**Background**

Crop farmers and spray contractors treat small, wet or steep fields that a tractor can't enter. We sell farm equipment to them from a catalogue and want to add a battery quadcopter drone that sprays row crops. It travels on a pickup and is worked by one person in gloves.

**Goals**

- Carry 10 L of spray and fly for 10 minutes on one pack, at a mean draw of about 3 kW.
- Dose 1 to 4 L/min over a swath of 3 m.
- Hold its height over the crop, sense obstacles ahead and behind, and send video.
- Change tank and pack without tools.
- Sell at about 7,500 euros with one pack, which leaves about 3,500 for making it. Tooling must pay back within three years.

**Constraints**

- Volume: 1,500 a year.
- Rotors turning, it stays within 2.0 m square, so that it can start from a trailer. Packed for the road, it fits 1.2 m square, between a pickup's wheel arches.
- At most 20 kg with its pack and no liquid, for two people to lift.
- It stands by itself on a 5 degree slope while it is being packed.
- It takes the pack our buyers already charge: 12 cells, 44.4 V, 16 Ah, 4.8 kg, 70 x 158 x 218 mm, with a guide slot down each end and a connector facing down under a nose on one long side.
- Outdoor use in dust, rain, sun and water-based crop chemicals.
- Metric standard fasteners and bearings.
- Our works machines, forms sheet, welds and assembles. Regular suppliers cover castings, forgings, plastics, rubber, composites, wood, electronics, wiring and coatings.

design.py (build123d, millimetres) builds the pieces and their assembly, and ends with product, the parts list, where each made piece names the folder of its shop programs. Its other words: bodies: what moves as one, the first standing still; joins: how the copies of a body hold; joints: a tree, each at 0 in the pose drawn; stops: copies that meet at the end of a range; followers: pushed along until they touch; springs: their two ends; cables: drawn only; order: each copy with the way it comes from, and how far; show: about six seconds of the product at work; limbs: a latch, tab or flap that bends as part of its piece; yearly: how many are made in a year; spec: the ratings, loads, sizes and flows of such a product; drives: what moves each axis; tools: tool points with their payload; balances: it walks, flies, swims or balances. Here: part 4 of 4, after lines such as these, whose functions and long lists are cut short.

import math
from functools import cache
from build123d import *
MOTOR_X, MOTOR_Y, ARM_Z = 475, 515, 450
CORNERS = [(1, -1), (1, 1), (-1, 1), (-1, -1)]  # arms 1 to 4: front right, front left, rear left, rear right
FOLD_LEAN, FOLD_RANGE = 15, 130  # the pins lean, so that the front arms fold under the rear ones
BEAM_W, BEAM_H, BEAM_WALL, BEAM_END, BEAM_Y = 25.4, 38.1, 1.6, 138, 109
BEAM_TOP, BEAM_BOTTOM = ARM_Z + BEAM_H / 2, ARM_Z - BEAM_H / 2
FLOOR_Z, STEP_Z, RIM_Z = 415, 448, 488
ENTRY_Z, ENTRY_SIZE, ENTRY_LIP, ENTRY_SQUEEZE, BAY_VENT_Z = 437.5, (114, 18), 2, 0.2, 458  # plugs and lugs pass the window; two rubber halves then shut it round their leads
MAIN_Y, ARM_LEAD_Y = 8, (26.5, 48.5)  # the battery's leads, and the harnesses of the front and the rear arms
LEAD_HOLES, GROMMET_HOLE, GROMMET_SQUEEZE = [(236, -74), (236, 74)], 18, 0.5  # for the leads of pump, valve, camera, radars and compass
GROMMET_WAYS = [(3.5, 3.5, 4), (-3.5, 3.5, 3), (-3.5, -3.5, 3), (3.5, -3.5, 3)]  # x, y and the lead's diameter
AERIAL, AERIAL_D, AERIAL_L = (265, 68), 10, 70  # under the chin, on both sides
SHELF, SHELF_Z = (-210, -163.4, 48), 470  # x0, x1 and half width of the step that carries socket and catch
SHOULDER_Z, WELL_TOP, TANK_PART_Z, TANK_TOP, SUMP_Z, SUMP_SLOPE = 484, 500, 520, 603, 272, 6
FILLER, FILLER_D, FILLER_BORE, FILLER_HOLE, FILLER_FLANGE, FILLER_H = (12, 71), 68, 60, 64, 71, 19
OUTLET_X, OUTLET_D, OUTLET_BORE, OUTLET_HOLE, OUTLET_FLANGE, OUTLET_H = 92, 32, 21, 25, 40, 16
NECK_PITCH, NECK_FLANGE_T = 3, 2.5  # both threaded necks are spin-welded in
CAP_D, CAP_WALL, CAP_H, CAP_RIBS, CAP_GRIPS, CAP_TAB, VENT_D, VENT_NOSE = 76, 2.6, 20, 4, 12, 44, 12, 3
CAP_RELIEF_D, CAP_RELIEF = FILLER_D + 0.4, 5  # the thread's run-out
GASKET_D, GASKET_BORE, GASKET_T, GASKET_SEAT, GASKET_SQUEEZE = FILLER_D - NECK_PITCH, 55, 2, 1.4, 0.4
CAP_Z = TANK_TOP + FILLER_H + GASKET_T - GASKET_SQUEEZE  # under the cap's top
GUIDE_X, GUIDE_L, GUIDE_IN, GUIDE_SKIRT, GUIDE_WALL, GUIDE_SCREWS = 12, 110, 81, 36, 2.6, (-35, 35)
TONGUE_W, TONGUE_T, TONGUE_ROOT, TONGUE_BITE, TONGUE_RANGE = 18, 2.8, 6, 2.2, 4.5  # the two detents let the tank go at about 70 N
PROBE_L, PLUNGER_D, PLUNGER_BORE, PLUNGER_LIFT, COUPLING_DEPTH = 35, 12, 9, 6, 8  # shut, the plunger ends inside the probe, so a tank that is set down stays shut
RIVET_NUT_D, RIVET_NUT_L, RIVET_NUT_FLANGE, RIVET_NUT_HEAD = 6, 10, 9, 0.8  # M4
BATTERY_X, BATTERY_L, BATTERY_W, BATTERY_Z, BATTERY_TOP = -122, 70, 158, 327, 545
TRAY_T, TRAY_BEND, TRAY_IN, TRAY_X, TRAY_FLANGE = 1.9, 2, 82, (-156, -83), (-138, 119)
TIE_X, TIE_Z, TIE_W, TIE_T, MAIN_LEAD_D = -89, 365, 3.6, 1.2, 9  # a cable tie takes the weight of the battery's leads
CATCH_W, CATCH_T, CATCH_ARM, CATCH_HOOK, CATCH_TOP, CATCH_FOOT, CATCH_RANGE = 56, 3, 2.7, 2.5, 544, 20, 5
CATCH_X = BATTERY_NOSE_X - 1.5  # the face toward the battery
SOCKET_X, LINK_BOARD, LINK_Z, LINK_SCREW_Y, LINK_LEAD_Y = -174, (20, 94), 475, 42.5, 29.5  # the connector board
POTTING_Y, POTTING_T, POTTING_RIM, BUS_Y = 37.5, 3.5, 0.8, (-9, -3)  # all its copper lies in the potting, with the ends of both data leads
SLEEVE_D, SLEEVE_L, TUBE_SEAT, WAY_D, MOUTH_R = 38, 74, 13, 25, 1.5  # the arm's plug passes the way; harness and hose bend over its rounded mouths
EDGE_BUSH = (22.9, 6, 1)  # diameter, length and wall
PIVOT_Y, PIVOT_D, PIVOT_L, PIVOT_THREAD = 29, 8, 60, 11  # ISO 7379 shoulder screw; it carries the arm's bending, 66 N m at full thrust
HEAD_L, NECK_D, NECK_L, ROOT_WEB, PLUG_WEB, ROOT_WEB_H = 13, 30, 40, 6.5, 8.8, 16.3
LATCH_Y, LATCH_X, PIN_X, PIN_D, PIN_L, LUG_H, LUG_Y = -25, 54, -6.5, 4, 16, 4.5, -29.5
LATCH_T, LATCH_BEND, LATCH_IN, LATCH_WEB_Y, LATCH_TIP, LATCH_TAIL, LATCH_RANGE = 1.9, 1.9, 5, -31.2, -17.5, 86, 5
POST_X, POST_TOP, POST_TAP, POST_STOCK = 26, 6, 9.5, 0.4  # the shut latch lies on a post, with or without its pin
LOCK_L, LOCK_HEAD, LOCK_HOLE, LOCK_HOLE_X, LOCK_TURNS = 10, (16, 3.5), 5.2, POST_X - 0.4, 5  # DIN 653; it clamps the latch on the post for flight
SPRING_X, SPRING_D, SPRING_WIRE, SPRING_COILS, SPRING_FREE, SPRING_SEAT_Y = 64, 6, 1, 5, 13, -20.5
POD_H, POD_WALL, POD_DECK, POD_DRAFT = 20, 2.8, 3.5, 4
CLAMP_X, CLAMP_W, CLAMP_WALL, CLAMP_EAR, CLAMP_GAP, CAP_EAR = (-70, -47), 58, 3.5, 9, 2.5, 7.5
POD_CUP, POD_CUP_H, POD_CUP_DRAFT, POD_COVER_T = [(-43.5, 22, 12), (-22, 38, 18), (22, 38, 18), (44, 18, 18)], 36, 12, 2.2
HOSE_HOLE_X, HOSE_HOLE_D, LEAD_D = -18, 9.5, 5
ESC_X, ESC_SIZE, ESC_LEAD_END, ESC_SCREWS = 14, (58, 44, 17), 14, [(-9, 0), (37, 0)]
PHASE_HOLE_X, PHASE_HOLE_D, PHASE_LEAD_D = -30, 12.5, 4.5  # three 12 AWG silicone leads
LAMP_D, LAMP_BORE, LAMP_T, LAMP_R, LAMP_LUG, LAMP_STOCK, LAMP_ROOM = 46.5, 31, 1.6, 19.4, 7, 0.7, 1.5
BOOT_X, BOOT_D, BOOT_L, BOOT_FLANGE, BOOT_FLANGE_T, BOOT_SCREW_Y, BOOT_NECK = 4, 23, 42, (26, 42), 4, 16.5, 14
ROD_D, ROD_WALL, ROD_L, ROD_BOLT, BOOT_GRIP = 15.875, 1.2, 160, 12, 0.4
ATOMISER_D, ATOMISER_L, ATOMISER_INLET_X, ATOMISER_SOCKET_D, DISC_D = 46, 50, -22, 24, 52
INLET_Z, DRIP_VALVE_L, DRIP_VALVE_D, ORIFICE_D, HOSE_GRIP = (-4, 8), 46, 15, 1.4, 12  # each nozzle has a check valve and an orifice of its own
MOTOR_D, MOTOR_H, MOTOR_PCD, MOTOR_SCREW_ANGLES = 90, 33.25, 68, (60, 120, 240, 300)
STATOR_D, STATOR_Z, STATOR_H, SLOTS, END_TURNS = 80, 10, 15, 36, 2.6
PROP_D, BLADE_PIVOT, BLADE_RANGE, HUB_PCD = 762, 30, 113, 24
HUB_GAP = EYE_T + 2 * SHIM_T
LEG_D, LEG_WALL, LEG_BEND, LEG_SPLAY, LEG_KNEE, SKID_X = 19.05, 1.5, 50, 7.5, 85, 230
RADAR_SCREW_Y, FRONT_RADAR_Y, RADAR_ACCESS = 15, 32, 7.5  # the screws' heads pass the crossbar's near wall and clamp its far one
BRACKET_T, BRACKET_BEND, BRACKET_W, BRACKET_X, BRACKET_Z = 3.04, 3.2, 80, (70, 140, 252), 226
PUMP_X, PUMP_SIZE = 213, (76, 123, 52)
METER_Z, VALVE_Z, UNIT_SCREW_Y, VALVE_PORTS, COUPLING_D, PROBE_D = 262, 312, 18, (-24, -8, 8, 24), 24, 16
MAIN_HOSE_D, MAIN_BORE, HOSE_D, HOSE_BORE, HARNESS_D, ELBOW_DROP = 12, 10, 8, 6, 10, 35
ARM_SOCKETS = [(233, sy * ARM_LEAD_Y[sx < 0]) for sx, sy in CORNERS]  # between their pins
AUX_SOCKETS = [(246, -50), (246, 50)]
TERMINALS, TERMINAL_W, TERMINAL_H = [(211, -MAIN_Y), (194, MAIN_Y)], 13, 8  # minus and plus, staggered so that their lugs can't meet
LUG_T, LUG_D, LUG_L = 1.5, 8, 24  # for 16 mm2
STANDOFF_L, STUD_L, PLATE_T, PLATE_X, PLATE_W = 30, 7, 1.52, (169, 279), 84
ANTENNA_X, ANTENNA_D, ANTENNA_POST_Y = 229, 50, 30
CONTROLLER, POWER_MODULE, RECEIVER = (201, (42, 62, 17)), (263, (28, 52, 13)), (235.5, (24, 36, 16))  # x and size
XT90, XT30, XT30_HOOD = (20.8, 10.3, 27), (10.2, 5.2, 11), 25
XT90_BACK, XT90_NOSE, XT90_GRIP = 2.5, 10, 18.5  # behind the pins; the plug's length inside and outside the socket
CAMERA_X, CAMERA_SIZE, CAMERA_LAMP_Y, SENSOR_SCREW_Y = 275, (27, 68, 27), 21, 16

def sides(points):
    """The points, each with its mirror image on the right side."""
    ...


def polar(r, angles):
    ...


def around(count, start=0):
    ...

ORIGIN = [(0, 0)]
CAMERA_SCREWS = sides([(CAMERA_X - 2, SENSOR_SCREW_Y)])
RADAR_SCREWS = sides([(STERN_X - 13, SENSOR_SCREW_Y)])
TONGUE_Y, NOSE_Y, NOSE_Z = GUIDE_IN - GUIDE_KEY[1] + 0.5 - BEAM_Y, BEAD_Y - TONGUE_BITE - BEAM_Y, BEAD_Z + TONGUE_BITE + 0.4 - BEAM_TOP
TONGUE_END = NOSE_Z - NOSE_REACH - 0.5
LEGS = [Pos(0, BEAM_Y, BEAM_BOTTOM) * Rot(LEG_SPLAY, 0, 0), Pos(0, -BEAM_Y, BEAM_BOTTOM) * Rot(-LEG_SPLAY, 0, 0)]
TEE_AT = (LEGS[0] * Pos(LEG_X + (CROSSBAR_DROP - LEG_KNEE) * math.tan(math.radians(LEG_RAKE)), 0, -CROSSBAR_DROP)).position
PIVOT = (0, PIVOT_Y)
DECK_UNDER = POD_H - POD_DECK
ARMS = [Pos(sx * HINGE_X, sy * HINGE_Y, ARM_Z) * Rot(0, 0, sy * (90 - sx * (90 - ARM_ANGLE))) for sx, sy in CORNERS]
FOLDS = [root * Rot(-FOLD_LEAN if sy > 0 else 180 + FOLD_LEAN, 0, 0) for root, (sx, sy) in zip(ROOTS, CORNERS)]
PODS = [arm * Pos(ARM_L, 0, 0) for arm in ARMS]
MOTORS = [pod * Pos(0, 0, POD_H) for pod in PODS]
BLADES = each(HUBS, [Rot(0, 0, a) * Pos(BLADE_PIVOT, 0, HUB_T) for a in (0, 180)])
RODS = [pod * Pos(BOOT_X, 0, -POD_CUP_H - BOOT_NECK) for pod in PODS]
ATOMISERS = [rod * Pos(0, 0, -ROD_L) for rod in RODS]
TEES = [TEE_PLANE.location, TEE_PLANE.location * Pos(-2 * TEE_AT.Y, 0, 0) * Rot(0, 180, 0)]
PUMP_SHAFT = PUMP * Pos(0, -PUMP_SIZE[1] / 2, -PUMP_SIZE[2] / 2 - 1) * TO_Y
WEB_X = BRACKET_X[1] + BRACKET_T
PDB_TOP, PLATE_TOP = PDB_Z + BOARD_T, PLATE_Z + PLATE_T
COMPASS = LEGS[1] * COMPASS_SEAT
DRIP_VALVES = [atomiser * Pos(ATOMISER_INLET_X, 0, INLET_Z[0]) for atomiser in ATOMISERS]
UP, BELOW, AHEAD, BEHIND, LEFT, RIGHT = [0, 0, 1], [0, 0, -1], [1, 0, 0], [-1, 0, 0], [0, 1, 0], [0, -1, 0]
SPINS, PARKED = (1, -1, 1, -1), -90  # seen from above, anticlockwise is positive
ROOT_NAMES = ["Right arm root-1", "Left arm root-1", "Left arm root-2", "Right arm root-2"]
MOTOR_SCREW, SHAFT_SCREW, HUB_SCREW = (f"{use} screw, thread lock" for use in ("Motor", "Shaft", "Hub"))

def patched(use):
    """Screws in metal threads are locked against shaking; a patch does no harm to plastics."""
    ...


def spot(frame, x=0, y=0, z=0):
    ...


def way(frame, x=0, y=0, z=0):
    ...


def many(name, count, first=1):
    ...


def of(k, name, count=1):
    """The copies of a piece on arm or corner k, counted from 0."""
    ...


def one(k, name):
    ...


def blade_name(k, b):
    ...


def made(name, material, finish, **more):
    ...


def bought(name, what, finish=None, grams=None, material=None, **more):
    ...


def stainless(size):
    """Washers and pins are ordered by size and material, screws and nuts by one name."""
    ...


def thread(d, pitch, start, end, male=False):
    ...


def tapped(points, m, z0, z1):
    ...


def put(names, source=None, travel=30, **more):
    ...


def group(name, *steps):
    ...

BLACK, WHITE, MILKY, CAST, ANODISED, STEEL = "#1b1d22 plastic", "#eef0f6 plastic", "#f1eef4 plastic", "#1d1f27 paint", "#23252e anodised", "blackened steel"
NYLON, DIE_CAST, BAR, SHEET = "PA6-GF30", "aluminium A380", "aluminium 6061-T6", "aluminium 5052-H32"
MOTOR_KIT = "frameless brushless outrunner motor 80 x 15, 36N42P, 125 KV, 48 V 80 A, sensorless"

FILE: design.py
BATTERY = "lithium polymer battery 12S 44.4 V 16 Ah 710 Wh with protection board and thermistor"
ATOMISER = "spinning-disc atomiser, sealed brushless motor 12 V 40 W with driver"
PUMP_UNIT = "diaphragm pump 5 L/min, 0.35 MPa, with brushless motor 48 V 150 W and driver"
CAMERA = "FPV camera with two LED lamps 12 V 6 W"
OUTLET = "self-closing tank outlet with filter, gasket and spring plunger, 8 N, 32 mm neck"
COUPLING = "bulkhead quick coupling, 16 mm socket with O-rings and valve opener, 12 mm stem"
WEB_THREADS = [thread(4, 0.7, (0, s * UNIT_SCREW_Y, 0), (8, s * UNIT_SCREW_Y, 0)) for s in (1, -1)]
SCREWS = {"Frame bolt": "ISO4762 M5x60", patched("Cover"): "ISO4762 M3x8", patched("Guide"): "ISO4762 M4x12", patched("Stop"): "ISO4026 M4x6", "Rail screw": "ISO7380 M3x8", patched("Shelf"): "ISO4762 M3x8",
          "Leg bolt": "ISO4762 M4x35", "Tee screw": "ISO4762 M4x16", patched("Radar"): "ISO4762 M4x10", patched("Sensor"): "ISO4762 M3x8", patched("Pump"): "ISO4762 M4x12",
          patched("Bracket"): "ISO4762 M4x10", patched("Plate"): "ISO7380 M3x6", patched("Tube"): "ISO7380 M4x10", patched("Key"): "ISO7380 M4x10", patched("Clamp"): "ISO4762 M4x16", patched("Controller"): "ISO10642 M3x8",
          patched("Pod"): "ISO4762 M3x8", patched("Lamp"): "ISO7380 M3x6", patched("Nozzle"): "ISO4762 M3x10", "Rod bolt": "ISO4762 M3x30", MOTOR_SCREW: "ISO4762 M4x10",
          patched("Compass"): "ISO4762 M4x25", SHAFT_SCREW: "ISO7380 M6x10", HUB_SCREW: "ISO4762 M4x25", "Frame washer": "ISO7089 M5", "Nozzle washer": "ISO7089 M3", "Shaft washer": "ISO7089 M6"}
BRIGHT = {"Latch bolt": "ISO7380 M4x20", "Blade bolt": "ISO7380 M5x20", patched("Terminal"): "ISO7380 M6x8", "Aerial nut": "ISO4035 M6", "Catch pin": "ISO2338 4x16",
          "Frame nut": "ISO10511 M5", "Blade nut": "ISO10511 M5", "Pivot nut": "ISO10511 M6", "Standoff nut": "ISO10511 M3", "Rod nut": "ISO10511 M3",
          **{f"{use} nut": "ISO10511 M4" for use in ("Leg", "Tee", "Latch")}}
SEATED = {"Pump insert": "INSERT M4x8", **{f"{use} insert": "INSERT M3x6" for use in ("Cover", "Shelf", "Board", "Pod")}, "Bearing outer ring": "BEARING 6900", "Bearing inner ring": "BEARING 6900"}

pieces = {
    **made("Front frame", NYLON, BLACK), **made("Rear frame", NYLON, BLACK), **made("Side beam", BAR, ANODISED),
    **made("Left arm root", DIE_CAST, CAST), **made("Right arm root", DIE_CAST, CAST), **made("Tube end", DIE_CAST, CAST),
    **made("Nose cover", "ASA", WHITE), **made("Tail cover", "ASA", WHITE), **made("Cover seal", "foam", "black foam"), **made("Cable entry", "rubber EPDM", "black rubber"),
    **made("Tank", "HDPE", MILKY), **made("Tank cap", "PP", "#2c3350 plastic", threads=[thread(FILLER_D, NECK_PITCH, (0, 0, CAP_WALL - CAP_H), (0, 0, -GASKET_SEAT - CAP_RELIEF))]),
    **made("Cap gasket", "rubber EPDM", "black rubber"), **made("Tank guide", NYLON, BLACK),
    **made("Battery tray", SHEET, ANODISED), **made("Battery pad", "foam", "black foam"), **made("Battery rail", "acetal (POM)", BLACK), **made("Battery catch", NYLON, "#5a607a plastic"),
    **made("Leg socket", NYLON, BLACK), **made("Leg", BAR, ANODISED), **made("Foot", "rubber EPDM", "black rubber"), **made("Crossbar", BAR, ANODISED),
    **made("Skid heel", NYLON, BLACK), **made("Tee half", NYLON, BLACK), **made("Tee cap", NYLON, BLACK), **made("Pump bracket", SHEET, ANODISED),
    **made("Electronics plate", SHEET, ANODISED), **made("Antenna tray", SHEET, ANODISED),
    **made("Distribution board", "FR4", "green"), **made("Connector board", "FR4", "green"), **made("Lamp board", "FR4", "white"),
    **made("Arm latch", "stainless steel 304", STEEL), **made("Latch spring", "stainless steel 304", "stainless steel"),
    **made("Motor mount", DIE_CAST, CAST), **made("Clamp cap", DIE_CAST, CAST), **made("Pod cover", NYLON, BLACK), **made("Lamp lens", "PC", "clear"),
    **made("Nozzle root", "silicone", "black rubber"), **made("Nozzle rod", BAR, ANODISED),
    **made("Motor base", BAR, ANODISED), **made("Motor bell", BAR, ANODISED), **made("Motor shaft", "stainless steel 420", "stainless steel"),
    **made("Hub plate", BAR, ANODISED), **made("Hub spacer", BAR, ANODISED),
    **made("Propeller blade CCW", NYLON, BLACK), **made("Propeller blade CW", NYLON, BLACK),
    **{name: {**stainless(size), "finish": STEEL} for name, size in SCREWS.items()}, **{name: stainless(size) for name, size in BRIGHT.items()},
    **{name: {"bought": size} for name, size in SEATED.items()},
    **bought("Arm tube", "carbon fibre tube 30 x 26, cut and drilled", "#262538 plastic", 115, "carbon fibre"),
    **bought("Pivot bolt", "shoulder screw ISO 7379, 8 x 60, stainless", "stainless steel", 31, "stainless steel 420", threads=[thread(6, 1, (0, 0, -PIVOT_L), (0, 0, -PIVOT_L - PIVOT_THREAD), True)]),
    **bought("Pivot bush", "flanged plain bush 8 x 10 x 10, fibre-filled bearing polymer, 80 MPa", "dark grey plastic", 0.6, NYLON),
    **bought("Pivot shim", "shim ring DIN 988, 8 x 14", "stainless steel", 0.4, "stainless steel 304"),  # drawn at its middle thickness
    **bought("Thrust sleeve", "ground spacer bush 8 x 10 x 7", "stainless steel", 1.5, "stainless steel 304"),
    **bought("Pivot washer", "shim ring DIN 988, 6 x 12 x 1", "stainless steel", 0.7, "stainless steel 304"),
    **bought("Disc spring", "disc spring DIN 2093, 18 x 6.2 x 0.8, free height 1.3, 780 N", "stainless steel", 1.4, "stainless spring steel 301"),
    **bought(patched("Lock"), "knurled thumb screw DIN 653, 4 x 10, stainless", STEEL, 6, "stainless steel 304", threads=[thread(4, 0.7, (0, 0, 0), (0, 0, -LOCK_L), True)]),
    **bought("Wave spring", "wave spring for a 22 mm bearing, free height 2.8, 60 N at 1.5", "stainless steel", 0.4, "stainless spring steel 301"),
    **bought("Bearing spacer", "spacer bush 10.1 x 13 x 9", "stainless steel", 3.7, "stainless steel 304"),
    **{name: row for use, length, grams in (("Deck", 5.4, 2.1), ("Root", 13, 4.3), ("Socket", 4.5, 1.8))
       for name, row in bought(f"{use} limiter", f"knurled flanged compression limiter 5.8 x 9 x {length}", "stainless steel", grams, "stainless steel 304").items()},
    **bought("Rivet nut", "blind rivet nut, flat head, 4 mm thread", "aluminium", 0.6, BAR, threads=tapped(ORIGIN, 4, -3, -RIVET_NUT_L)),
    **bought("Cable tie", "cable tie 3.6 mm, weatherproof", BLACK, 0.5, "PA6"),
    **bought("Blade bush", "spacer bush 5.2 x 8 x 6.7", "stainless steel", 1.6, "stainless steel 304"),
    **bought("Friction washer", "nylon shim washer 8.2 x 22 x 0.5", "white plastic", 0.2, "PA6"),
    **bought("Grommet", "slit four-way sealing grommet for an 18 mm hole", "black rubber", 2, "rubber EPDM"),
    **bought("Edge bush", "slit nylon cable bush for a 23 mm bore", BLACK, 0.7, "PA6"),
    **bought("Pod grommet", "sleeved rubber grommet for a 12 mm hole", "black rubber", 0.9, "rubber EPDM"),
    **bought("Standoff", "hex standoff M3 x 30, male and female", "aluminium", 2, BAR, threads=[thread(3, 0.5, (0, 0, 0), (0, 0, -STUD_L), True), *tapped(ORIGIN, 3, STANDOFF_L, STANDOFF_L - 8)]),
    **bought("Stator", MOTOR_KIT, "copper", 235, "electrical steel M270-35A"), **bought("Magnet ring", MOTOR_KIT, ANODISED, 105, "mild steel S235"),
    **bought("Speed controller", "potted FOC motor controller (ESC) 14S 80 A with 12 V 5 A outputs", "dark grey plastic", 95, threads=tapped([(x - ESC_X, y) for x, y in ESC_SCREWS], 3, 0, -7)),
    **bought("Atomiser", ATOMISER, BLACK, 150), **bought("Atomiser disc", ATOMISER, "#30343c plastic", 10),
    **bought("Drip valve", "anti-drip diaphragm check valve, opens at 0.7 bar, with 1.4 mm metering orifice, 8 mm stem and socket", BLACK, 14, "acetal (POM)"),
    **bought("Battery", BATTERY, "#d9d6e2 plastic", 4750), **bought("Battery handle", BATTERY, "#2c3048 plastic", 40),
    **bought("Battery gauge", BATTERY, "#39415a plastic", 8), **bought("Battery lamp", BATTERY, "#19e08a plastic", 0.4),
    **bought("Battery socket", "floating blade battery connector 300 A with pre-charge and data pins, IP67", BLACK, 42),
    **bought("Potting", "two-part silicone potting compound", "black rubber", 11, "silicone"),
    **bought("Power terminal", "board power terminal 13 x 13 with 25 pins and 6 mm thread, 300 A", "zinc steel", 11, "brass C360", threads=[thread(6, 1, (0, 0, TERMINAL_H), (0, 0, 0.5))]),
    **bought("Cable lug", "tinned tube lug 16 mm2 with 6 mm eye", "zinc steel", 6, "copper"),
    **bought("Arm socket", "XT90PW connector socket 90 A", "yellow plastic", 9), **bought("Arm plug", "XT90 connector plug with hood 90 A", "yellow plastic", 9),
    **bought("Small socket", "XT30 connector socket", "yellow plastic", 1), **bought("Small plug", "XT30 connector plug with hood", "yellow plastic", 2),
    **bought("Flight controller", "flight controller with IMU and barometer 5 V 3 W, on an adhesive pad", "dark grey plastic", 70),
    **bought("Power module", "power module 60 V to 12 V 3 A and 5 V 3 A, on an adhesive pad", "dark grey plastic", 40),
    **bought("Receiver", "two-way radio for control, telemetry and video 2.4 GHz 12 V 5 W, on an adhesive pad", BLACK, 36),
    **bought("Link aerial", "sealed bulkhead whip antenna 2.4 GHz with lead", BLACK, 9, threads=[thread(6, 1, (0, 0, 0), (0, 0, 8.5), True)]),
    **bought("Satellite antenna", "GNSS antenna and receiver 5 V 0.5 W, on an adhesive pad", "grey plastic", 32),
    **bought("Compass", "potted three-axis compass 5 V 0.2 W, CAN, tube mount", BLACK, 18, threads=[thread(4, 0.7, (0, LEG_D / 2, 0), (0, LEG_D / 2 + 9, 0))]),
    **bought("Camera", CAMERA, BLACK, 70, threads=tapped([(x - CAMERA_X, y) for x, y in CAMERA_SCREWS], 3, 0, -7)), **bought("Headlamp", CAMERA, "clear", 2),
    **bought("Height radar", "terrain radar 24 GHz 12 V 2 W", BLACK, 70, threads=tapped(sides([(0, RADAR_SCREW_Y)]), 4, -LEG_D / 2, -LEG_D / 2 - 9)),
    **bought("Front radar", "obstacle radar 24 GHz 12 V 2 W, tube mount", BLACK, 90, threads=tapped(sides([(0, FRONT_RADAR_Y)]), 4, -LEG_D / 2, -LEG_D / 2 - 9)),
    **bought("Rear radar", "obstacle radar 24 GHz 12 V 2 W", BLACK, 85, threads=tapped(sides([(0, SENSOR_SCREW_Y)]), 3, 0, -9)),
    **bought("Pump", PUMP_UNIT, BLACK, 330), **bought("Pump rotor", PUMP_UNIT, ANODISED, 60),
    **bought("Flow meter", "flow meter 0.3 to 6 L/min, 5 V, 12 mm ports", "light grey plastic", 55, threads=WEB_THREADS),
    **bought("Spray valve", "solenoid valve 12 V 5 W with four 8 mm outlets", BLACK, 130, threads=WEB_THREADS),
    **bought("Tank coupling", COUPLING, BLACK, 22, "acetal (POM)", threads=[thread(COUPLING_D, 1.5, (0, 0, 0), (0, 0, -12), True)]),
    **bought("Coupling nut", "plastic locknut M24 x 1.5", BLACK, 3, "acetal (POM)", threads=[thread(COUPLING_D, 1.5, (0, 0, 0), (0, 0, -6))]),
    **bought("Hose elbow", "push-in elbow for 12 mm tube", BLACK, 10, "acetal (POM)"),
    **bought("Outlet valve", OUTLET, BLACK, 20, "PP", threads=[thread(OUTLET_D, NECK_PITCH, (0, 0, 0), (0, 0, 13))]), **bought("Outlet plunger", OUTLET, BLACK, 3, "PP"),
    **bought("Filler neck", "spin-weld tank neck, 68 mm thread", MILKY, 16, "HDPE", threads=[thread(FILLER_D, NECK_PITCH, (0, 0, NECK_FLANGE_T + 1), (0, 0, FILLER_H), True)]),
    **bought("Outlet neck", "spin-weld tank neck, 32 mm thread", MILKY, 9, "HDPE", threads=[thread(OUTLET_D, NECK_PITCH, (0, 0, NECK_FLANGE_T), (0, 0, OUTLET_H), True)]),
    **bought("Strainer", "strainer basket 59 x 70 with stainless mesh", "light grey plastic", 18, "PP"),
    **bought("Cap vent", "snap-in two-way tank vent 12 mm: FKM umbrella valve lets in 5 L/min at 15 mbar, duckbill relieves at 30 mbar", "#2c3350 plastic", 2, "PP"),
    **bought("Bay vent", "snap-in membrane vent 12 mm, for a 3 mm wall", BLACK, 2, "PP"),
}

bodies = {"frame": ["Front frame-1"], "tank": ["Tank-1", "Filler neck-1", "Outlet neck-1", "Strainer-1", "Outlet valve-1"], "cap": ["Tank cap-1", "Cap gasket-1", "Cap vent-1"],
          "battery": ["Battery-1", "Battery handle-1", "Battery gauge-1", "Battery lamp-1"], "pump rotor": ["Pump rotor-1"], "plunger": ["Outlet plunger-1"]}
DETENTS = ("left detent", "right detent")
joints = [
    {"name": "tank", "type": "slide", "on": "frame", "moves": "tank", "at": [OUTLET_X, 0, SUMP_Z], "axis": UP, "range": [0, 280], "comes_out": True,
     "holds_by": "hand", "after": {name: TONGUE_RANGE for name in DETENTS}},  # half lifted it slides back; seated, the two detents hold it down
    {"name": "outlet", "type": "slide", "on": "tank", "moves": "plunger", "at": [OUTLET_X, 0, SUMP_Z - OUTLET_H], "axis": UP, "range": [-PLUNGER_LIFT, 0]},
    {"name": "cap", "type": "screw", "on": "tank", "moves": "cap", "at": [*FILLER, CAP_Z], "axis": UP, "pitch": NECK_PITCH, "range": [0, 1980], "comes_out": True},
    {"name": "battery", "type": "slide", "on": "frame", "moves": "battery", "at": [BATTERY_X, 0, ARM_Z], "axis": UP, "range": [0, 230], "comes_out": True,
     "holds_by": "hand", "after": {"battery catch": CATCH_RANGE}},  # half lifted it slides back; seated, the catch's hook holds it down
    {"name": "pump", "type": "hinge", "on": "frame", "moves": "pump rotor", "at": spot(PUMP_SHAFT), "axis": LEFT},
]
drives = [{"joint": "pump", "by": ["Pump-1", "Pump rotor-1"], "rated": 0.25, "peak": 0.4, "speed": 3600 * 6}]
stops, springs = [], []
joins = [
    ["Cover seal-1", "Front frame-1", "glue"], ["Cap gasket-1", "Tank cap-1", "press"], ["Cap vent-1", "Tank cap-1", "snap"], ["Strainer-1", "Filler neck-1", "rests"],
    ["Battery pad-1", "Battery tray-1", "glue"], ["Battery socket-1", "Connector board-1", "solder"], ["Cable tie-1", "Battery tray-1", "tie"],
    *[[name, "Front frame-1", "snap"] for name in many("Grommet", 2) + many("Cable entry", 2) + ["Bay vent-1"]], ["Potting-1", "Connector board-1", "glue"],
    *[[name, "Front frame-1" if k < 2 else "Rear frame-1", "press"] for k in range(4) for name in of(k, "Deck limiter", 2) + of(k, "Root limiter", 2)],
    *[[name, one(k, "Leg socket"), "press"] for k in range(4) for name in of(k, "Socket limiter", 2)],
    *[[name, "Distribution board-1", "solder"] for name in many("Power terminal", 2)],
    ["Filler neck-1", "Tank-1", "weld"], ["Outlet neck-1", "Tank-1", "weld"],  # spin welds, with no filler
    ["Hose elbow-1", "Tank coupling-1", "press"],  # the elbow's collet grips the stem, and lets go when its ring is pushed
    # these four stick on double-sided foam pads, and peel off
    ["Satellite antenna-1", "Antenna tray-1", "glue"], *[[f"{unit}-1", "Electronics plate-1", "glue"] for unit in ("Flight controller", "Power module", "Receiver")],
    # the inserts here and in the pod covers are knurled, and melted in with a hot tip
    *[[name, "Front frame-1", "press"] for name in many("Board insert", 4) + many("Pump insert", 4)], *[[name, "Rear frame-1", "press"] for name in many("Shelf insert", 4)],
    *[[name, cover, "press"] for k, cover in enumerate(("Nose cover-1", "Tail cover-1")) for name in of(k, "Cover insert", 4)],
    *[[name, one(s, "Side beam"), "crimp"] for s in range(2) for name in of(s, "Rivet nut", 2)],  # upset behind the wall by a setting tool
    *[[root, one(sy < 0, "Side beam"), "glue"] for root, (_, sy) in zip(ROOT_NAMES, CORNERS)],  # epoxy fills the plugs' play; it sets on pins through the bolt holes
    *[[one(k, "Foot"), one(k, "Leg"), "glue"] for k in range(2)],
    # the plugs are held by their sprung contacts, and pull off by hand
    *[[one(k, f"{size} socket"), other, how] for size, count in (("Arm", 4), ("Small", 2)) for k in range(count) for other, how in (("Distribution board-1", "solder"), (one(k, f"{size} plug"), "press"))],
]


def trailing(k):
    """Both blades of rotor k laid to one side, and its lock screw backed off."""
    s = math.copysign(90, CORNERS[k][0] * CORNERS[k][1])
    return {f"blade {k + 1}a": -s, f"blade {k + 1}b": s, f"lock {k + 1}": 360 * LOCK_TURNS}


def released(k):
    """Before an arm is folded, its blades are turned away from the body and its latch is pressed."""
    return {f"rotor {k + 1}": PARKED, **trailing(k), f"latch {k + 1}": LATCH_RANGE}


for k, (fold, motor) in enumerate(zip(FOLDS, MOTORS)):
    n, root = k + 1, ROOT_NAMES[k]
    arm, rotor = f"arm {n}", f"rotor {n}"
    on_arm = {"Tube end": 1, "Pivot bolt": 1, "Pivot washer": 1, "Pivot shim": 2, "Thrust sleeve": 1, "Disc spring": 2, "Pivot nut": 1, "Latch spring": 1, "Latch bolt": 1, "Latch nut": 1,
              "Arm tube": 1, patched("Tube"): 2, "Motor mount": 1, patched("Key"): 1, "Drip valve": 1, "Wave spring": 1,
              "Clamp cap": 1, patched("Clamp"): 4, "Pod grommet": 1, "Speed controller": 1, patched("Controller"): 2, "Pod cover": 1, patched("Pod"): 4, "Lamp board": 1, patched("Lamp"): 1, "Lamp lens": 1,
              "Pod insert": 2, "Nozzle root": 1, "Nozzle washer": 2, patched("Nozzle"): 2, "Nozzle rod": 1, "Rod bolt": 2, "Rod nut": 2, "Atomiser": 1, "Motor base": 1,
              MOTOR_SCREW: 4, "Stator": 1, "Bearing outer ring": 2}
    on_rotor = {"Motor bell": 1, "Motor shaft": 1, "Bearing inner ring": 2, "Bearing spacer": 1, "Shaft washer": 1, SHAFT_SCREW: 1, "Magnet ring": 1, "Hub plate": 2, "Hub spacer": 1, HUB_SCREW: 4,
                "Blade bush": 2, "Friction washer": 4, "Blade bolt": 2, "Blade nut": 2}
    bodies |= {arm: [c for name, count in on_arm.items() for c in of(k, name, count)],
               rotor: [c for name, count in on_rotor.items() for c in of(k, name, count)], f"latch {n}": of(k, "Arm latch"), f"disc {n}": of(k, "Atomiser disc"),
               f"lock {n}": of(k, patched("Lock")), f"blade {n}a": [blade_name(k, 0)], f"blade {n}b": [blade_name(k, 1)]}
    first = {**released(3 - k), f"fold {4 - k}": FOLD_RANGE} if CORNERS[k][0] < 0 else {}  # a rear arm folds after the front arm of its side
    joints += [
        {"name": f"fold {n}", "type": "hinge", "on": "frame", "moves": arm, "at": spot(fold, *PIVOT), "axis": way(fold, z=1), "range": [0, FOLD_RANGE],
         "after": {**first, **released(k)}, "holds_by": [of(k, name, 2)[0] for name in ("Pivot shim", "Pivot bush")]},  # friction; in flight the latch holds it
        {"name": f"latch {n}", "type": "hinge", "on": arm, "moves": f"latch {n}", "at": spot(fold, LATCH_X, LATCH_Y), "axis": way(fold, z=1), "range": [0, LATCH_RANGE],
         "after": {f"lock {n}": 360 * LOCK_TURNS}},
        {"name": f"lock {n}", "type": "screw", "on": arm, "moves": f"lock {n}", "at": spot(fold, POST_X, LATCH_WEB_Y), "axis": way(fold, y=-1), "pitch": 0.7, "range": [0, 360 * LOCK_TURNS]},
        {"name": rotor, "type": "hinge", "on": arm, "moves": rotor, "at": spot(motor, z=MOTOR_H / 2), "axis": UP},
        {"name": f"disc {n}", "type": "hinge", "on": arm, "moves": f"disc {n}", "at": spot(ATOMISERS[k], z=-ATOMISER_L), "axis": UP},
        *[{"name": f"blade {n}{c}", "type": "hinge", "on": rotor, "moves": f"blade {n}{c}", "at": spot(BLADES[2 * k + b], z=HUB_GAP / 2), "axis": UP, "range": [-BLADE_RANGE, BLADE_RANGE],
           "holds_by": [of(2 * k + b, "Friction washer", 2)[1], blade_name(k, b)]} for b, c in enumerate("ab")],
    ]
    drives += [{"joint": rotor, "by": [one(k, "Stator"), one(k, "Magnet ring")], "rated": 3.3, "peak": 5.6, "speed": 3840 * 6},
               {"joint": f"disc {n}", "by": [one(k, "Atomiser"), one(k, "Atomiser disc")], "rated": 0.022, "peak": 0.04, "speed": 12000 * 6}]
    stops += [{"joint": f"fold {n}", "at": angle, "between": [one(k, "Tube end"), other]} for angle, other in ((0, one(k, patched("Stop"))), (FOLD_RANGE, root))]
    stops += [{"joint": f"latch {n}", "at": angle, "between": [one(k, "Arm latch"), one(k, "Tube end")]} for angle in (0, LATCH_RANGE)]
    springs.append({"copy": one(k, "Latch spring"), "from": [f"latch {n}", spot(fold, SPRING_X, LATCH_WEB_Y)], "to": [arm, spot(fold, SPRING_X, SPRING_SEAT_Y)]})
    joins += [*[[name, root, "press"] for name in of(k, "Pivot bush", 2) + of(k, "Catch pin")], *[[name, one(k, "Pod cover"), "press"] for name in of(k, "Pod insert", 2)],
              [one(k, "Edge bush"), root, "glue"], [of(k, "Bearing outer ring", 2)[0], one(k, "Motor base"), "glue"], *[[name, one(k, "Motor shaft"), "press"] for name in of(k, "Bearing inner ring", 2)],
              *[[one(k, a), one(k, b), how] for a, b, how in (("Arm tube", "Tube end", "glue"), ("Clamp cap", "Arm tube", "clamp"), ("Pod grommet", "Motor mount", "snap"),
                                                              ("Stator", "Motor base", "glue"), ("Magnet ring", "Motor bell", "glue"), ("Motor bell", "Motor shaft", "press"))],
              [one(k, "Drip valve"), one(k, "Atomiser"), "press"],  # the inlet's collet grips the stem
              [one(k, "Lamp lens"), one(k, "Arm tube"), "glue"]]  # a bead of silicone, which is cut to reach the lamp


def arm_steps(k):
    """Motor, pod, nozzle and arm are each built on the bench; the arm then goes onto its root."""
    n, fold, out = k + 1, FOLDS[k], way(ARMS[k], x=1)
    inward, across = way(ARMS[k], x=-1), way(ARMS[k], y=1)
    over = way(fold, z=CORNERS[k][0] * CORNERS[k][1])
    under, outside = [-v for v in over], way(fold, y=-1)
    head, nut = way(fold, z=1), way(fold, z=-1)
    outer, inner = of(k, "Bearing outer ring", 2), of(k, "Bearing inner ring", 2)
    return [
        group(f"bell {n}", put(one(k, "Motor bell")), put(one(k, "Motor shaft"), UP, 45), put([outer[1], inner[1]], BELOW, 25), put(one(k, "Bearing spacer"), BELOW, 20),
              put(one(k, "Magnet ring"), BELOW)),
        group(f"motor {n}", put(one(k, "Motor base")), put([outer[0], inner[0]], BELOW, 15), put(one(k, "Wave spring"), UP, 15), put(one(k, "Stator"), UP),
              put(f"@bell {n}", UP), put(one(k, "Shaft washer"), BELOW, 10), put(one(k, SHAFT_SCREW), BELOW, 20)),
        group(f"pod {n}", put(one(k, "Motor mount")), put(one(k, "Pod grommet"), UP, 8), put(one(k, "Speed controller"), BELOW), put(of(k, patched("Controller"), 2), UP, 12), put(f"@motor {n}", UP),
              put(of(k, MOTOR_SCREW, 4), BELOW), put(one(k, "Lamp board"), inward, 10), put(one(k, patched("Lamp")), inward, 12)),
        group(f"nozzle {n}", put(one(k, "Pod cover")), put(of(k, "Pod insert", 2), BELOW, 10), put(one(k, "Nozzle root"), BELOW), put(of(k, "Nozzle washer", 2), BELOW, 45),
              put(of(k, patched("Nozzle"), 2), BELOW, 50), put(one(k, "Nozzle rod"), BELOW, 35), put([one(k, "Atomiser"), one(k, "Atomiser disc")], BELOW),
              put(of(k, "Rod bolt", 2), across, 35), put(of(k, "Rod nut", 2), [-v for v in across], 12), put(one(k, "Drip valve"), UP, 35)),
        group(f"arm {n}", put(one(k, "Tube end")), put(one(k, "Arm tube"), out, 70), *[put(name, to, 15) for name, to in zip(of(k, patched("Tube"), 2), (head, nut))],
              put(one(k, "Lamp lens"), out, 70), put(f"@pod {n}", out, 45), put(one(k, patched("Key")), UP, 15), put(one(k, "Clamp cap"), BELOW), put(of(k, patched("Clamp"), 4), BELOW),
              put(f"@nozzle {n}", BELOW), put(of(k, patched("Pod"), 4), BELOW, 45)),
        put(f"@arm {n}", out, 40), put(of(k, "Pivot shim", 2), way(fold, y=1), 22), put(one(k, "Pivot bolt"), head, 75),
        *[put(name, nut, 20) for name in (one(k, "Thrust sleeve"), one(k, "Pivot washer"), *of(k, "Disc spring", 2), one(k, "Pivot nut"))],
        put(one(k, "Latch spring"), outside, 14), put(one(k, "Arm latch"), path=[[d * v for v in to] for d, to in ((7, outside), (45, out), (25, outside))]),
        put(one(k, "Latch bolt"), over, 25), put(one(k, "Latch nut"), under, 12), put(one(k, patched("Lock")), outside, 15),
    ]


def propeller_steps(k):
    lower, upper = of(k, "Hub plate", 2)
    shims = of(k, "Friction washer", 4)
    return [group(f"propeller {k + 1}", put(lower), put(one(k, "Hub spacer"), UP), put(of(k, "Blade bush", 2), UP), put(shims[0::2], UP), put([blade_name(k, b) for b in (0, 1)], UP),
                  put(shims[1::2], UP), put(upper, UP), put(of(k, "Blade bolt", 2), UP), put(of(k, "Blade nut", 2), BELOW)),
            put(f"@propeller {k + 1}", UP), put(of(k, HUB_SCREW, 4), UP)]


def root_group(k):
    bushes = of(k, "Pivot bush", 2)
    return group(f"root {k + 1}", put(ROOT_NAMES[k]), put(bushes[0], way(FOLDS[k], z=1), 12), put(bushes[1], way(FOLDS[k], z=-1), 12), put(one(k, "Catch pin"), way(FOLDS[k], z=1)),
                 put(one(k, patched("Stop")), way(FOLDS[k], x=1), 10))


def leg_steps(s):
    """Leg s, 0 on the left, goes up into its two sockets."""
    corners, outward = ((1, 2), (0, 3))[s], way(LEGS[s], y=1 - 2 * s)
    inward, below = [-v for v in outward], way(LEGS[s], z=-1)
    return [group(f"leg {s + 1}", put(one(s, "Leg")), put(one(s, "Foot"), along=one(s, "Leg")), put(one(s, "Skid heel"), below), put(of(2 + s, "Leg bolt", 2), outward, 40), put(of(2 + s, "Leg nut", 2), inward, 10)),
            put(f"@leg {s + 1}", below, 50), put([one(k, "Leg bolt") for k in corners], outward, 40), put([one(k, "Leg nut") for k in corners], inward, 10)]


def tee_steps(s):
    front, back = way(TEES[s], z=1), way(TEES[s], z=-1)
    return [put(one(s, "Tee half"), front), put(one(s, "Tee cap"), back), put(of(s, "Tee screw", 3), front), put(of(s, "Tee nut", 3), back)]


order = [
    put("Front frame-1"), put(many("Board insert", 4), UP, 70), put(many("Pump insert", 4), BELOW, 12), put("Bay vent-1", BEHIND, 10),
    put(many("Deck limiter", 4) + many("Root limiter", 4), UP), put(many("Link aerial", 2), BELOW, 45), put(many("Aerial nut", 2), UP, 45),
    *[root_group(k) for k in range(4)],
    *[step for s, (front, rear) in enumerate(((2, 3), (1, 4)))
      for step in (group(f"side {s + 1}", put(one(s, "Side beam")), put(of(s, "Rivet nut", 2), UP, 15), put(f"@root {front}", AHEAD, 65), put(f"@root {rear}", BEHIND, 65)), put(f"@side {s + 1}", BELOW, 70))],
    group("rear frame", put("Rear frame-1"), put(many("Shelf insert", 4) + many("Root limiter", 4, 5), UP), put("Rear radar-1", BELOW, 40), put(many(patched("Sensor"), 2, 3), UP, 50)), put("@rear frame", UP, 80),
    group("tray", put("Battery tray-1"), put("Battery pad-1", UP, 160), put(many("Battery rail", 2), UP, 150), put(many("Rail screw", 2), LEFT, 12), put(many("Rail screw", 2, 3), RIGHT, 12)),
    put("@tray", UP, 170), put(many("Deck limiter", 4, 5), UP), put(many("Frame bolt", 16), UP, 70),
    *[step for k in range(4) for step in (group(f"socket {k + 1}", put(one(k, "Leg socket")), put(of(k, "Socket limiter", 2), BELOW, 60)), put(f"@socket {k + 1}", BELOW))],
    put(many("Frame washer", 8), BELOW, 70),
    put(many("Frame nut", 16), BELOW, 70), put(many("Tank guide", 2), UP, 50), put(many(patched("Guide"), 4), UP),
    put(["Camera-1", *many("Headlamp", 2)], BELOW, 40), put(many(patched("Sensor"), 2), UP, 50),
    group("bracket", put("Pump bracket-1"), put(["Flow meter-1", "Spray valve-1"], AHEAD, 120), put(many(patched("Bracket"), 4), BEHIND, 15), put("Tank coupling-1", UP), put("Coupling nut-1", BELOW),
          put("Hose elbow-1", BELOW)),
    put("@bracket", BELOW), put(["Pump-1", "Pump rotor-1"], AHEAD, 90), put(many(patched("Pump"), 4), BELOW, 16),
    *leg_steps(0), *leg_steps(1), put("Compass-1", way(COMPASS, y=1)), put(one(0, patched("Compass")), way(COMPASS, y=-1)),
    group("crossbar", put("Crossbar-1"), put("Height radar-1", BELOW), put(many(patched("Radar"), 2), UP), put("Front radar-1", AHEAD), put(many(patched("Radar"), 2, 3), BEHIND)),
    put("@crossbar", AHEAD, 60), *tee_steps(0), *tee_steps(1),
    *[step for k in range(4) for step in arm_steps(k)],  # harness and hose are drawn through each arm before its pod is closed
    *[put(one(k, "Edge bush"), path=[[(EDGE_BUSH[1] + 2) * v for v in way(FOLDS[k], x=-1)], [0, 0, -70]]) for k in range(4)],
    group("distribution", put("Distribution board-1"), put(many("Arm socket", 4) + many("Small socket", 2) + many("Power terminal", 2), UP)), put("@distribution", UP, 70),
    put(many("Arm plug", 4), path=[[-XT90_NOSE - 0.5, 0, 0], [0, 0, 60]]), put(many("Small plug", 2) + many("Cable lug", 2), UP, 60), put(many(patched("Terminal"), 2), UP, 60),
    *[put(name, BEHIND, 10) for name in many("Cable entry", 2)], put(many("Grommet", 2), BELOW, 10), put(many("Standoff", 4), UP, 70),
    group("avionics", put("Electronics plate-1"), put(["Flight controller-1", "Power module-1", "Receiver-1"], UP), put(many("Standoff", 2, 5), UP), put(many("Standoff nut", 2), BELOW),
          put("Antenna tray-1", UP), put(many(patched("Plate"), 2, 5), UP), put("Satellite antenna-1", UP)),
    put("@avionics", UP, 40), put(many(patched("Plate"), 4), UP, 10),
    group("connector", put("Connector board-1"), put("Battery socket-1", UP), put("Potting-1", in_place="poured")), put("@connector", UP), put("Battery catch-1", UP), put(many(patched("Shelf"), 4), UP),
    put("Cable tie-1", in_place="tied"),
    put("Cover seal-1", UP), *[step for k, cover in enumerate(("Nose cover", "Tail cover"))
                               for step in (group(cover, put(f"{cover}-1"), put(of(k, "Cover insert", 4), BELOW, 10)), put(f"@{cover}", UP, 70))], put(many(patched("Cover"), 8), BELOW, 60),
    group("cap", put("Tank cap-1"), put("Cap gasket-1", BELOW), put("Cap vent-1", UP, 10)),
    group("tank", put("Tank-1"), put("Filler neck-1", UP), put("Outlet neck-1", BELOW), put(["Outlet valve-1", "Outlet plunger-1"], BELOW, 50), put("Strainer-1", UP, 80), put("@cap", UP)), put("@tank", UP, 310),
    put(bodies["battery"], UP, 230), *[step for k in range(4) for step in propeller_steps(k)],
]


def lead(d, finish, *corners):
    """A cable along straight runs between its corners (body, point), with a bend of three diameters at each."""
    points = [Vector(*p) for _, p in corners]
    runs = [(b - a).normalized() for a, b in zip(points, points[1:])]
    stations = []
    for (body, _), p, come, go in zip(corners, points, runs[:1] + runs, runs + runs[-1:]):
        reach = 3 * d * math.tan(math.radians(come.get_angle(go)) / 2)
        stations += [(body, p - come * reach, come), (body, p + go * reach, go)] if reach > 0.3 else [(body, p, go)]
    return {"d": d, "finish": finish, "through": [[body, list(p), list(heading)] for body, p, heading in stations]}


def body_run(*points, side=1):
    """Corners on the frame; side -1 mirrors them."""
    return [("frame", (x, side * y, z)) for x, y, z in points]


def local_run(body, frame, *points):
    return [(body, spot(frame, *p)) for p in points]


def through_fold_way(k, start, z):
    """From a corner before the root's neck, through the fold and along the tube's smooth bore. The harness lies above the hose."""
    y, z = FOLD_WAY_Y, z * CORNERS[k][0] * CORNERS[k][1]
    return local_run("frame", FOLDS[k], (-start, y, z), (-HEAD_L, y, z)) + local_run(f"arm {k + 1}", FOLDS[k], (TUBE_SEAT, y, z), (SLEEVE_L, y, z))


def floor_way(k, side, z):
    x, y, _ = GROMMET_WAYS[k]
    return LEAD_HOLES[1][0] + x, side * LEAD_HOLES[1][1] + y, z


def into_bay(k, side, port):
    """Up through a way of a floor grommet to a socket of the flight controller."""
    x, z = FC_PORTS[3 + port], FC_Z + 5 * (1 - port)
    return body_run(floor_way(k, side, UNDER_FLOOR), floor_way(k, side, z), (x, side * (FC_Y + 20), z), (x, side * (FC_Y + 7), FC_Z), (x, side * FC_Y, FC_Z))


# Supply rails
#   44.4 V, 45 A in hover empty, 85 A full, 260 A at full thrust: battery, 300 A socket with pre-charge pin, connector board, two 16 mm2 leads side by side,
#   lugs on 300 A terminals, distribution board.
#   44.4 V, 20 A in hover and 64 A at most for each arm: XT90 socket, sleeved harness (two 12 AWG cores and a CAN pair), 80 A speed controller,
#   three 12 AWG phase leads, stator. The CAN pair leaves the plug's hood as a white lead to the flight controller.
#   12 V, 5 A from each speed controller: its lamp board (0.1 A) and its atomiser (3.3 A).
#   44.4 V, 3.5 A: fused XT30 socket, pump with its own driver. A white lead from the flight controller sets its speed by the flow meter.
#   12 V and 5 V, 3 A each, from the power module on the other fused XT30 socket: flight controller, and through it the radio with the camera
#   and its lamps, the satellite antenna, the compass, the radars, the flow meter and the spray valve.
# The radio takes commands up, and video, battery and tank warnings down, by two aerials. The battery and the rear radar share a CAN lead.
# The rotors have no brake or encoder. The pilot disarms by radio; pulling the battery isolates everything.
# Liquid: strainer, tank, outlet filter, coupling, 12 mm hose, flow meter, pump, spray valve, four 8 mm hoses, drip valves, atomisers.
# A fold draws 68 mm of harness and hose through its root. Each hangs in a loop of 75 mm or more under the body, whose weight draws it back.
SLEEVE, HOSE, RED, SIGNAL = "black rubber", "#b9c4bd plastic", "red plastic", "white plastic"
PORT_X, PORT_Z, PUMP_Z, METER_X = WEB_X + 15, VALVE_Z + 16, FLOOR_Z - BRACKET_T - PUMP_SIZE[2] / 2, WEB_X + 19
SLOT_X, DUCT_Y, DUCT_Z, BIGHT_Z, BIGHT_W, UNDER_FLOOR = 129, 90.3, 454, 390, 62, 396  # the slot before the tank, and the duct between guide and beam
FOLD_WAY_Y, HARNESS_Z, HOSE_Z = -1, 4.5, -5
ESC_IN, PLUG_X, TIE_Y = ESC_X - ESC_SIZE[0] / 2, ARM_SOCKETS[0][0] + XT90_BACK - XT90[2] - XT90_GRIP, TRAY_IN + TRAY_T + MAIN_LEAD_D / 2 + 0.1
FC_Y, FC_Z, FC_PORTS = CONTROLLER[1][1] / 2 - 3, PLATE_TOP + CONTROLLER[1][2] / 2, [CONTROLLER[0] + 4 * k for k in range(-3, 4)]
RADIO_X, RADIO_Y, MODULE_X, MODULE_Y, MODULE_Z = RECEIVER[0], RECEIVER[1][1] / 2 - 3, POWER_MODULE[0], POWER_MODULE[1][1] / 2 - 3, PLATE_TOP + POWER_MODULE[1][2] / 2
PUCK_Z, PLUG_TOP, HOOD_Z = PLATE_TOP + STANDOFF_L + 5, PDB_TOP + XT90[1], PDB_TOP + XT30_HOOD - 5

cables = []

for k, (sx, sy) in enumerate(CORNERS):
    arm, pod, y = f"arm {k + 1}", PODS[k], ARM_LEAD_Y[sx < 0]
    if sx > 0:
        harness = body_run((PLUG_X, y, ENTRY_Z), (SLOT_X, y, ENTRY_Z), (SLOT_X, 18, 371), (SLOT_X - 2, 87, 373), side=sy) + through_fold_way(k, 72, HARNESS_Z)
        hose = body_run((PORT_X, VALVE_PORTS[2], PORT_Z), (PORT_X, VALVE_PORTS[2], 380), (PORT_X, 129, 341), (145, 133, 397), (143, 84, 397), side=sy) + through_fold_way(k, 66, HOSE_Z)
        signal = [(FC_PORTS[2], y, PLUG_TOP), (FC_PORTS[2], y, PLUG_TOP + 10), (FC_PORTS[2], 55, PLUG_TOP + 10), (FC_PORTS[2], 55, FC_Z), (FC_PORTS[2], FC_Y, FC_Z)]
    else:
        bight = [(GUIDE_X + s * BIGHT_W / 2, DUCT_Y, z) for s, z in ((1, DUCT_Z), (1, BIGHT_Z), (-1, BIGHT_Z), (-1, DUCT_Z))]
        harness = body_run((PLUG_X, y, ENTRY_Z), (SLOT_X + 4, y, ENTRY_Z), (106, DUCT_Y, DUCT_Z), *bight, side=sy) + through_fold_way(k, 54, HARNESS_Z)
        hose = body_run((PORT_X, VALVE_PORTS[3], PORT_Z), (PORT_X, VALVE_PORTS[3], 362), (148, 84, 352), (88, 102, 350), (58, 131, 336), (18, 143, 330), (-22, 135, 338),
                        (-55, 112, 368), (-70, DUCT_Y, 398), (-72, DUCT_Y, ARM_Z + HOSE_Z), side=sy) + through_fold_way(k, 55, HOSE_Z)
        signal = [(FC_PORTS[1], y + 7, PLUG_TOP), (FC_PORTS[1], y + 7, FC_Z), (FC_PORTS[1], FC_Y, FC_Z)]
    cables += [
        lead(HARNESS_D, SLEEVE, *harness, *local_run(arm, pod, (-80, -4, HARNESS_Z), (-43, -4.5, HARNESS_Z), (ESC_IN, -16.5, HARNESS_Z + 1))),
        lead(HOSE_D, HOSE, *hose, *local_run(arm, pod, (-80, 0, HOSE_Z), (HOSE_HOLE_X, 0, HOSE_Z)), *local_run(arm, DRIP_VALVES[k], (0, 0, DRIP_VALVE_L - HOSE_GRIP))),
        *[lead(PHASE_LEAD_D, SLEEVE, *local_run(arm, pod, (ESC_IN + 1.5, 3 * v, 2), (PHASE_HOLE_X + u, v, 2), (PHASE_HOLE_X + u, v, POD_H + STATOR_Z - END_TURNS)))
          for u, v in polar(PHASE_LEAD_D / math.sqrt(3), around(3))],
        *[lead(1.4, finish, *local_run(arm, pod, (ESC_IN, 17 + v, 5), (-34, 17.2 + v, -CLAMP_GAP / 2), (-48, 17.2 + v, -CLAMP_GAP / 2), (CLAMP_X[0], LAMP_R + v, -CLAMP_GAP / 2)))
          for finish, v in ((RED, 0.8), (SLEEVE, -0.8))],
        lead(3, SLEEVE, *local_run(arm, pod, (BOOT_X, 0, DECK_UNDER - 10), (BOOT_X, 0, -POD_CUP_H - 3)), *local_run(arm, RODS[k], (4, 0, -3), (4, 0, -ROD_L))),
        lead(2.5, SIGNAL, *body_run(*signal, side=sy)),
    ]
for (x, y), finish, s in zip(TERMINALS, (SLEEVE, RED), (-1, 1)):
    rise = s * MAIN_LEAD_D / 2
    cables.append(lead(MAIN_LEAD_D, finish, *body_run((SOCKET_X, s * LINK_LEAD_Y, LINK_Z), (SOCKET_X, s * LINK_LEAD_Y, TIE_Z + rise), (SOCKET_X - 4, TIE_Y + 3.5, TIE_Z + rise), (TRAY_X[1], TIE_Y, TIE_Z + rise),
                                                     (98, TIE_Y, 353 + rise), (SLOT_X, 52, 353 + rise), (SLOT_X, y, 353 + rise), (SLOT_X, y, ENTRY_Z), (x - LUG_L, y, ENTRY_Z))))
RADAR_X, RADAR_Z, PUMP_FACE = TEE_AT.X + 26, TEE_AT.Z, PUMP_X + 24
cables += [
    lead(MAIN_HOSE_D, HOSE, *body_run((OUTLET_X, -10, BRACKET_Z - ELBOW_DROP), (OUTLET_X, -76, BRACKET_Z - ELBOW_DROP), (METER_X, -76, METER_Z), (METER_X, -27, METER_Z))),
    lead(MAIN_HOSE_D, HOSE, *body_run((METER_X, 27, METER_Z), (METER_X, 98, METER_Z), (PUMP_X + 12, 98, PUMP_Z), (PUMP_X + 12, 50, PUMP_Z))),
    lead(MAIN_HOSE_D, HOSE, *body_run((PUMP_X - 12, 50, PUMP_Z), (PUMP_X - 12, 98, PUMP_Z), (PORT_X, 98, VALVE_Z), (PORT_X, 35, VALVE_Z))),
    # through the right grommet: the pump's power and its command, the spray valve, and the compass, whose lead is tied to its strut
    lead(4, SLEEVE, *body_run((PUMP_FACE, -24, 380), (252, -24, 380), (250, -62, 385), floor_way(0, -1, UNDER_FLOOR + 2), floor_way(0, -1, HOOD_Z), (AUX_SOCKETS[0][0] - 1, AUX_SOCKETS[0][1] - 4, HOOD_Z))),
    lead(3, SIGNAL, *body_run((PUMP_FACE, -30, 372), (250, -30, 372), (243, -64, 376)), *into_bay(1, -1, 2)),
    lead(3, SLEEVE, *body_run((WEB_X + 58, -4, VALVE_Z), (218, -4, VALVE_Z), (230, -74, 350)), *into_bay(2, -1, 0)),
    lead(3, SLEEVE, *local_run("frame", COMPASS, (0, 15, 20), (0, 15, 35)), *body_run((195, -128, 170), (162, -118, 250), (225, -84, 350)), *into_bay(3, -1, 1)),
    # through the left one: the camera, the tail's data lead, the flow meter and the front radars
    lead(4, SLEEVE, *body_run((CAMERA_X - 4, CAMERA_SIZE[1] / 2, 432), (CAMERA_X - 4, 50, 432), (266, 52, 394), floor_way(0, 1, UNDER_FLOOR - 4), floor_way(0, 1, FC_Z), (RADIO_X, 45, FC_Z), (RADIO_X, RADIO_Y, FC_Z))),
    lead(3, SLEEVE, *body_run((SOCKET_X, BUS_Y[1], LINK_Z), (SOCKET_X, BUS_Y[1], 380), (-186, 60, TIE_Z), (-170, 96, TIE_Z), (TRAY_X[1], TIE_Y + 4, TIE_Z), (60, 95, 353), (100, 93, 342), (170, 70, 345),
                              (215, 72, 360), (236, 80, 372)), *into_bay(1, 1, 0)),
    lead(3, SLEEVE, *body_run((WEB_X + 34, 10, METER_Z), (203, 10, METER_Z), (238, 56, 335), (243, 64, 380)), *into_bay(2, 1, 1)),
    lead(3, SLEEVE, *body_run((RADAR_X, 20, RADAR_Z + 11), (RADAR_X, 20, RADAR_Z + 40), (247, 64, 330)), *into_bay(3, 1, 2)),
    lead(3, SLEEVE, *body_run((RADAR_X - 14, 22, RADAR_Z - 20), (RADAR_X - 14, 62, RADAR_Z - 20), (RADAR_X, 62, RADAR_Z), (RADAR_X, 49, RADAR_Z))),
    lead(3, SLEEVE, *body_run((RADAR_SCREWS[0][0], 0, STEP_Z - 30), (RADAR_SCREWS[0][0], 0, 402), (SOCKET_X, BUS_Y[0], 402), (SOCKET_X, BUS_Y[0], LINK_Z))),
    # in the bay: power module, radio, satellite antenna and aerials
    lead(3, RED, *body_run((AUX_SOCKETS[1][0] + 3, 47, HOOD_Z + 2), (260, 46, HOOD_Z + 2), (MODULE_X, 42, MODULE_Z), (MODULE_X, MODULE_Y, MODULE_Z))),
    lead(3, SLEEVE, *body_run((MODULE_X, MODULE_Y, MODULE_Z), (MODULE_X, 44, MODULE_Z), (FC_PORTS[6], 44, FC_Z), (FC_PORTS[6], FC_Y, FC_Z), side=-1)),
    lead(2.5, SIGNAL, *body_run((RADIO_X, RADIO_Y, FC_Z), (RADIO_X, 39, FC_Z), (FC_PORTS[6] + 2.8, 39, FC_Z), (FC_PORTS[6] + 2.8, FC_Y, FC_Z), side=-1)),
    lead(2, SLEEVE, *body_run((ANTENNA_X - ANTENNA_D / 2, 0, PUCK_Z), (FC_PORTS[0], 0, PUCK_Z), (FC_PORTS[0], 45, PUCK_Z - 8), (FC_PORTS[0], 45, FC_Z), (FC_PORTS[0], FC_Y, FC_Z))),
    *[lead(2, SLEEVE, *body_run((*AERIAL, STEP_Z + 8.5), (*AERIAL, FC_Z + 6), (RADIO_X + 3.5, 52, FC_Z + 6), (RADIO_X + 3.5, 30, FC_Z), (RADIO_X + 3.5, RADIO_Y, FC_Z), side=s)) for s in (1, -1)],
]

SPRAYING = {"pump": 1800, **{f"rotor {k + 1}": 1440 * s + PARKED for k, s in enumerate(SPINS)}, **{f"disc {k + 1}": 2880 * s for k, s in enumerate(SPINS)}}
LIQUID = [(0, [*FILLER, TANK_TOP], [OUTLET_X, -15, BRACKET_Z - ELBOW_DROP], 8), (0, [WEB_X + 19, -24, METER_Z], [WEB_X + 19, 24, METER_Z], 8),
          (3.5, [PUMP_X + 12, 55, PUMP_Z], [PUMP_X - 12, 55, PUMP_Z], 8), (3.5, [PORT_X, 40, VALVE_Z], [PORT_X, VALVE_PORTS[0], PORT_Z + 4], 5),
          (3.5, spot(DRIP_VALVES[0], z=DRIP_VALVE_L - 4), spot(DRIP_VALVES[0], z=4), 1.2), (0, spot(DRIP_VALVES[0], z=4), spot(ATOMISERS[0], -12, 0, 3 - ATOMISER_L), 3)]  # bar, inlet, outlet and bore of each stage between the hoses

product = {
    "name": "Agricultural spraying quadcopter drone",
    "yearly": 1500,
    "pieces": pieces, "bodies": bodies, "joins": joins, "joints": joints, "stops": stops, "springs": springs, "drives": drives, "cables": cables, "order": order,
    "limbs": [{"name": "battery catch", "of": "Battery catch-1", "box": [[-CATCH_T - 1, -CATCH_W / 2, CATCH_T + 3], [8, CATCH_W / 2, CATCH_TOP - SHELF_Z + 1]],
               "at": [CATCH_X - CATCH_T / 2, 0, SHELF_Z + CATCH_T + 3], "axis": RIGHT, "range": [0, CATCH_RANGE]},
              *[{"name": name, "of": one(k, "Tank guide"), "box": [[-TONGUE_W / 2 - 1, NOSE_Y - 1, TONGUE_END - 1], [TONGUE_W / 2 + 1, TONGUE_Y + TONGUE_T + 1, -TONGUE_ROOT - 1]],
                 "at": [GUIDE_X, s * (BEAM_Y + TONGUE_Y + TONGUE_T / 2), BEAM_TOP - TONGUE_ROOT - 1], "axis": [s, 0, 0], "range": [0, TONGUE_RANGE]} for k, (name, s) in enumerate(zip(DETENTS, (1, -1)))]],
    "followers": [{"joint": "outlet", "between": ["Outlet plunger-1", "Tank coupling-1"], "toward": -1}],
    "tools": [{"on": "Tank-1", "at": [40, 0, SHOULDER_Z], "payload_kg": 10}],
    "balances": True,
    "show": [{"light": True, "seconds": 0.3}, {"move": SPRAYING, "seconds": 3, "steady": True},
             {"move": {joint: angle for k in range(4) for joint, angle in trailing(k).items()}, "seconds": 0.8}, {"move": {f"latch {k + 1}": LATCH_RANGE for k in range(4)}, "seconds": 0.2},
             *[{"move": {f"fold {n}": FOLD_RANGE for n in arms}, "seconds": 1.1} for arms in ((1, 2), (3, 4))]],
    "spec": {"grams": 17000,
             "volts": 44.4, "watts": 3000, "run_hours": 0.17, "use": "aircraft, outdoor", "rpm": 2700,
             "loads": [{"on": one(k, "Motor mount"), "newtons": 137, "way": UP, "at": spot(MOTORS[k])} for k in (1, 3)],
             "flows": [{"of": "water", "bar": bar, "in": inlet, "out": outlet, "bore": bore} for bar, inlet, outlet, bore in LIQUID]},
}
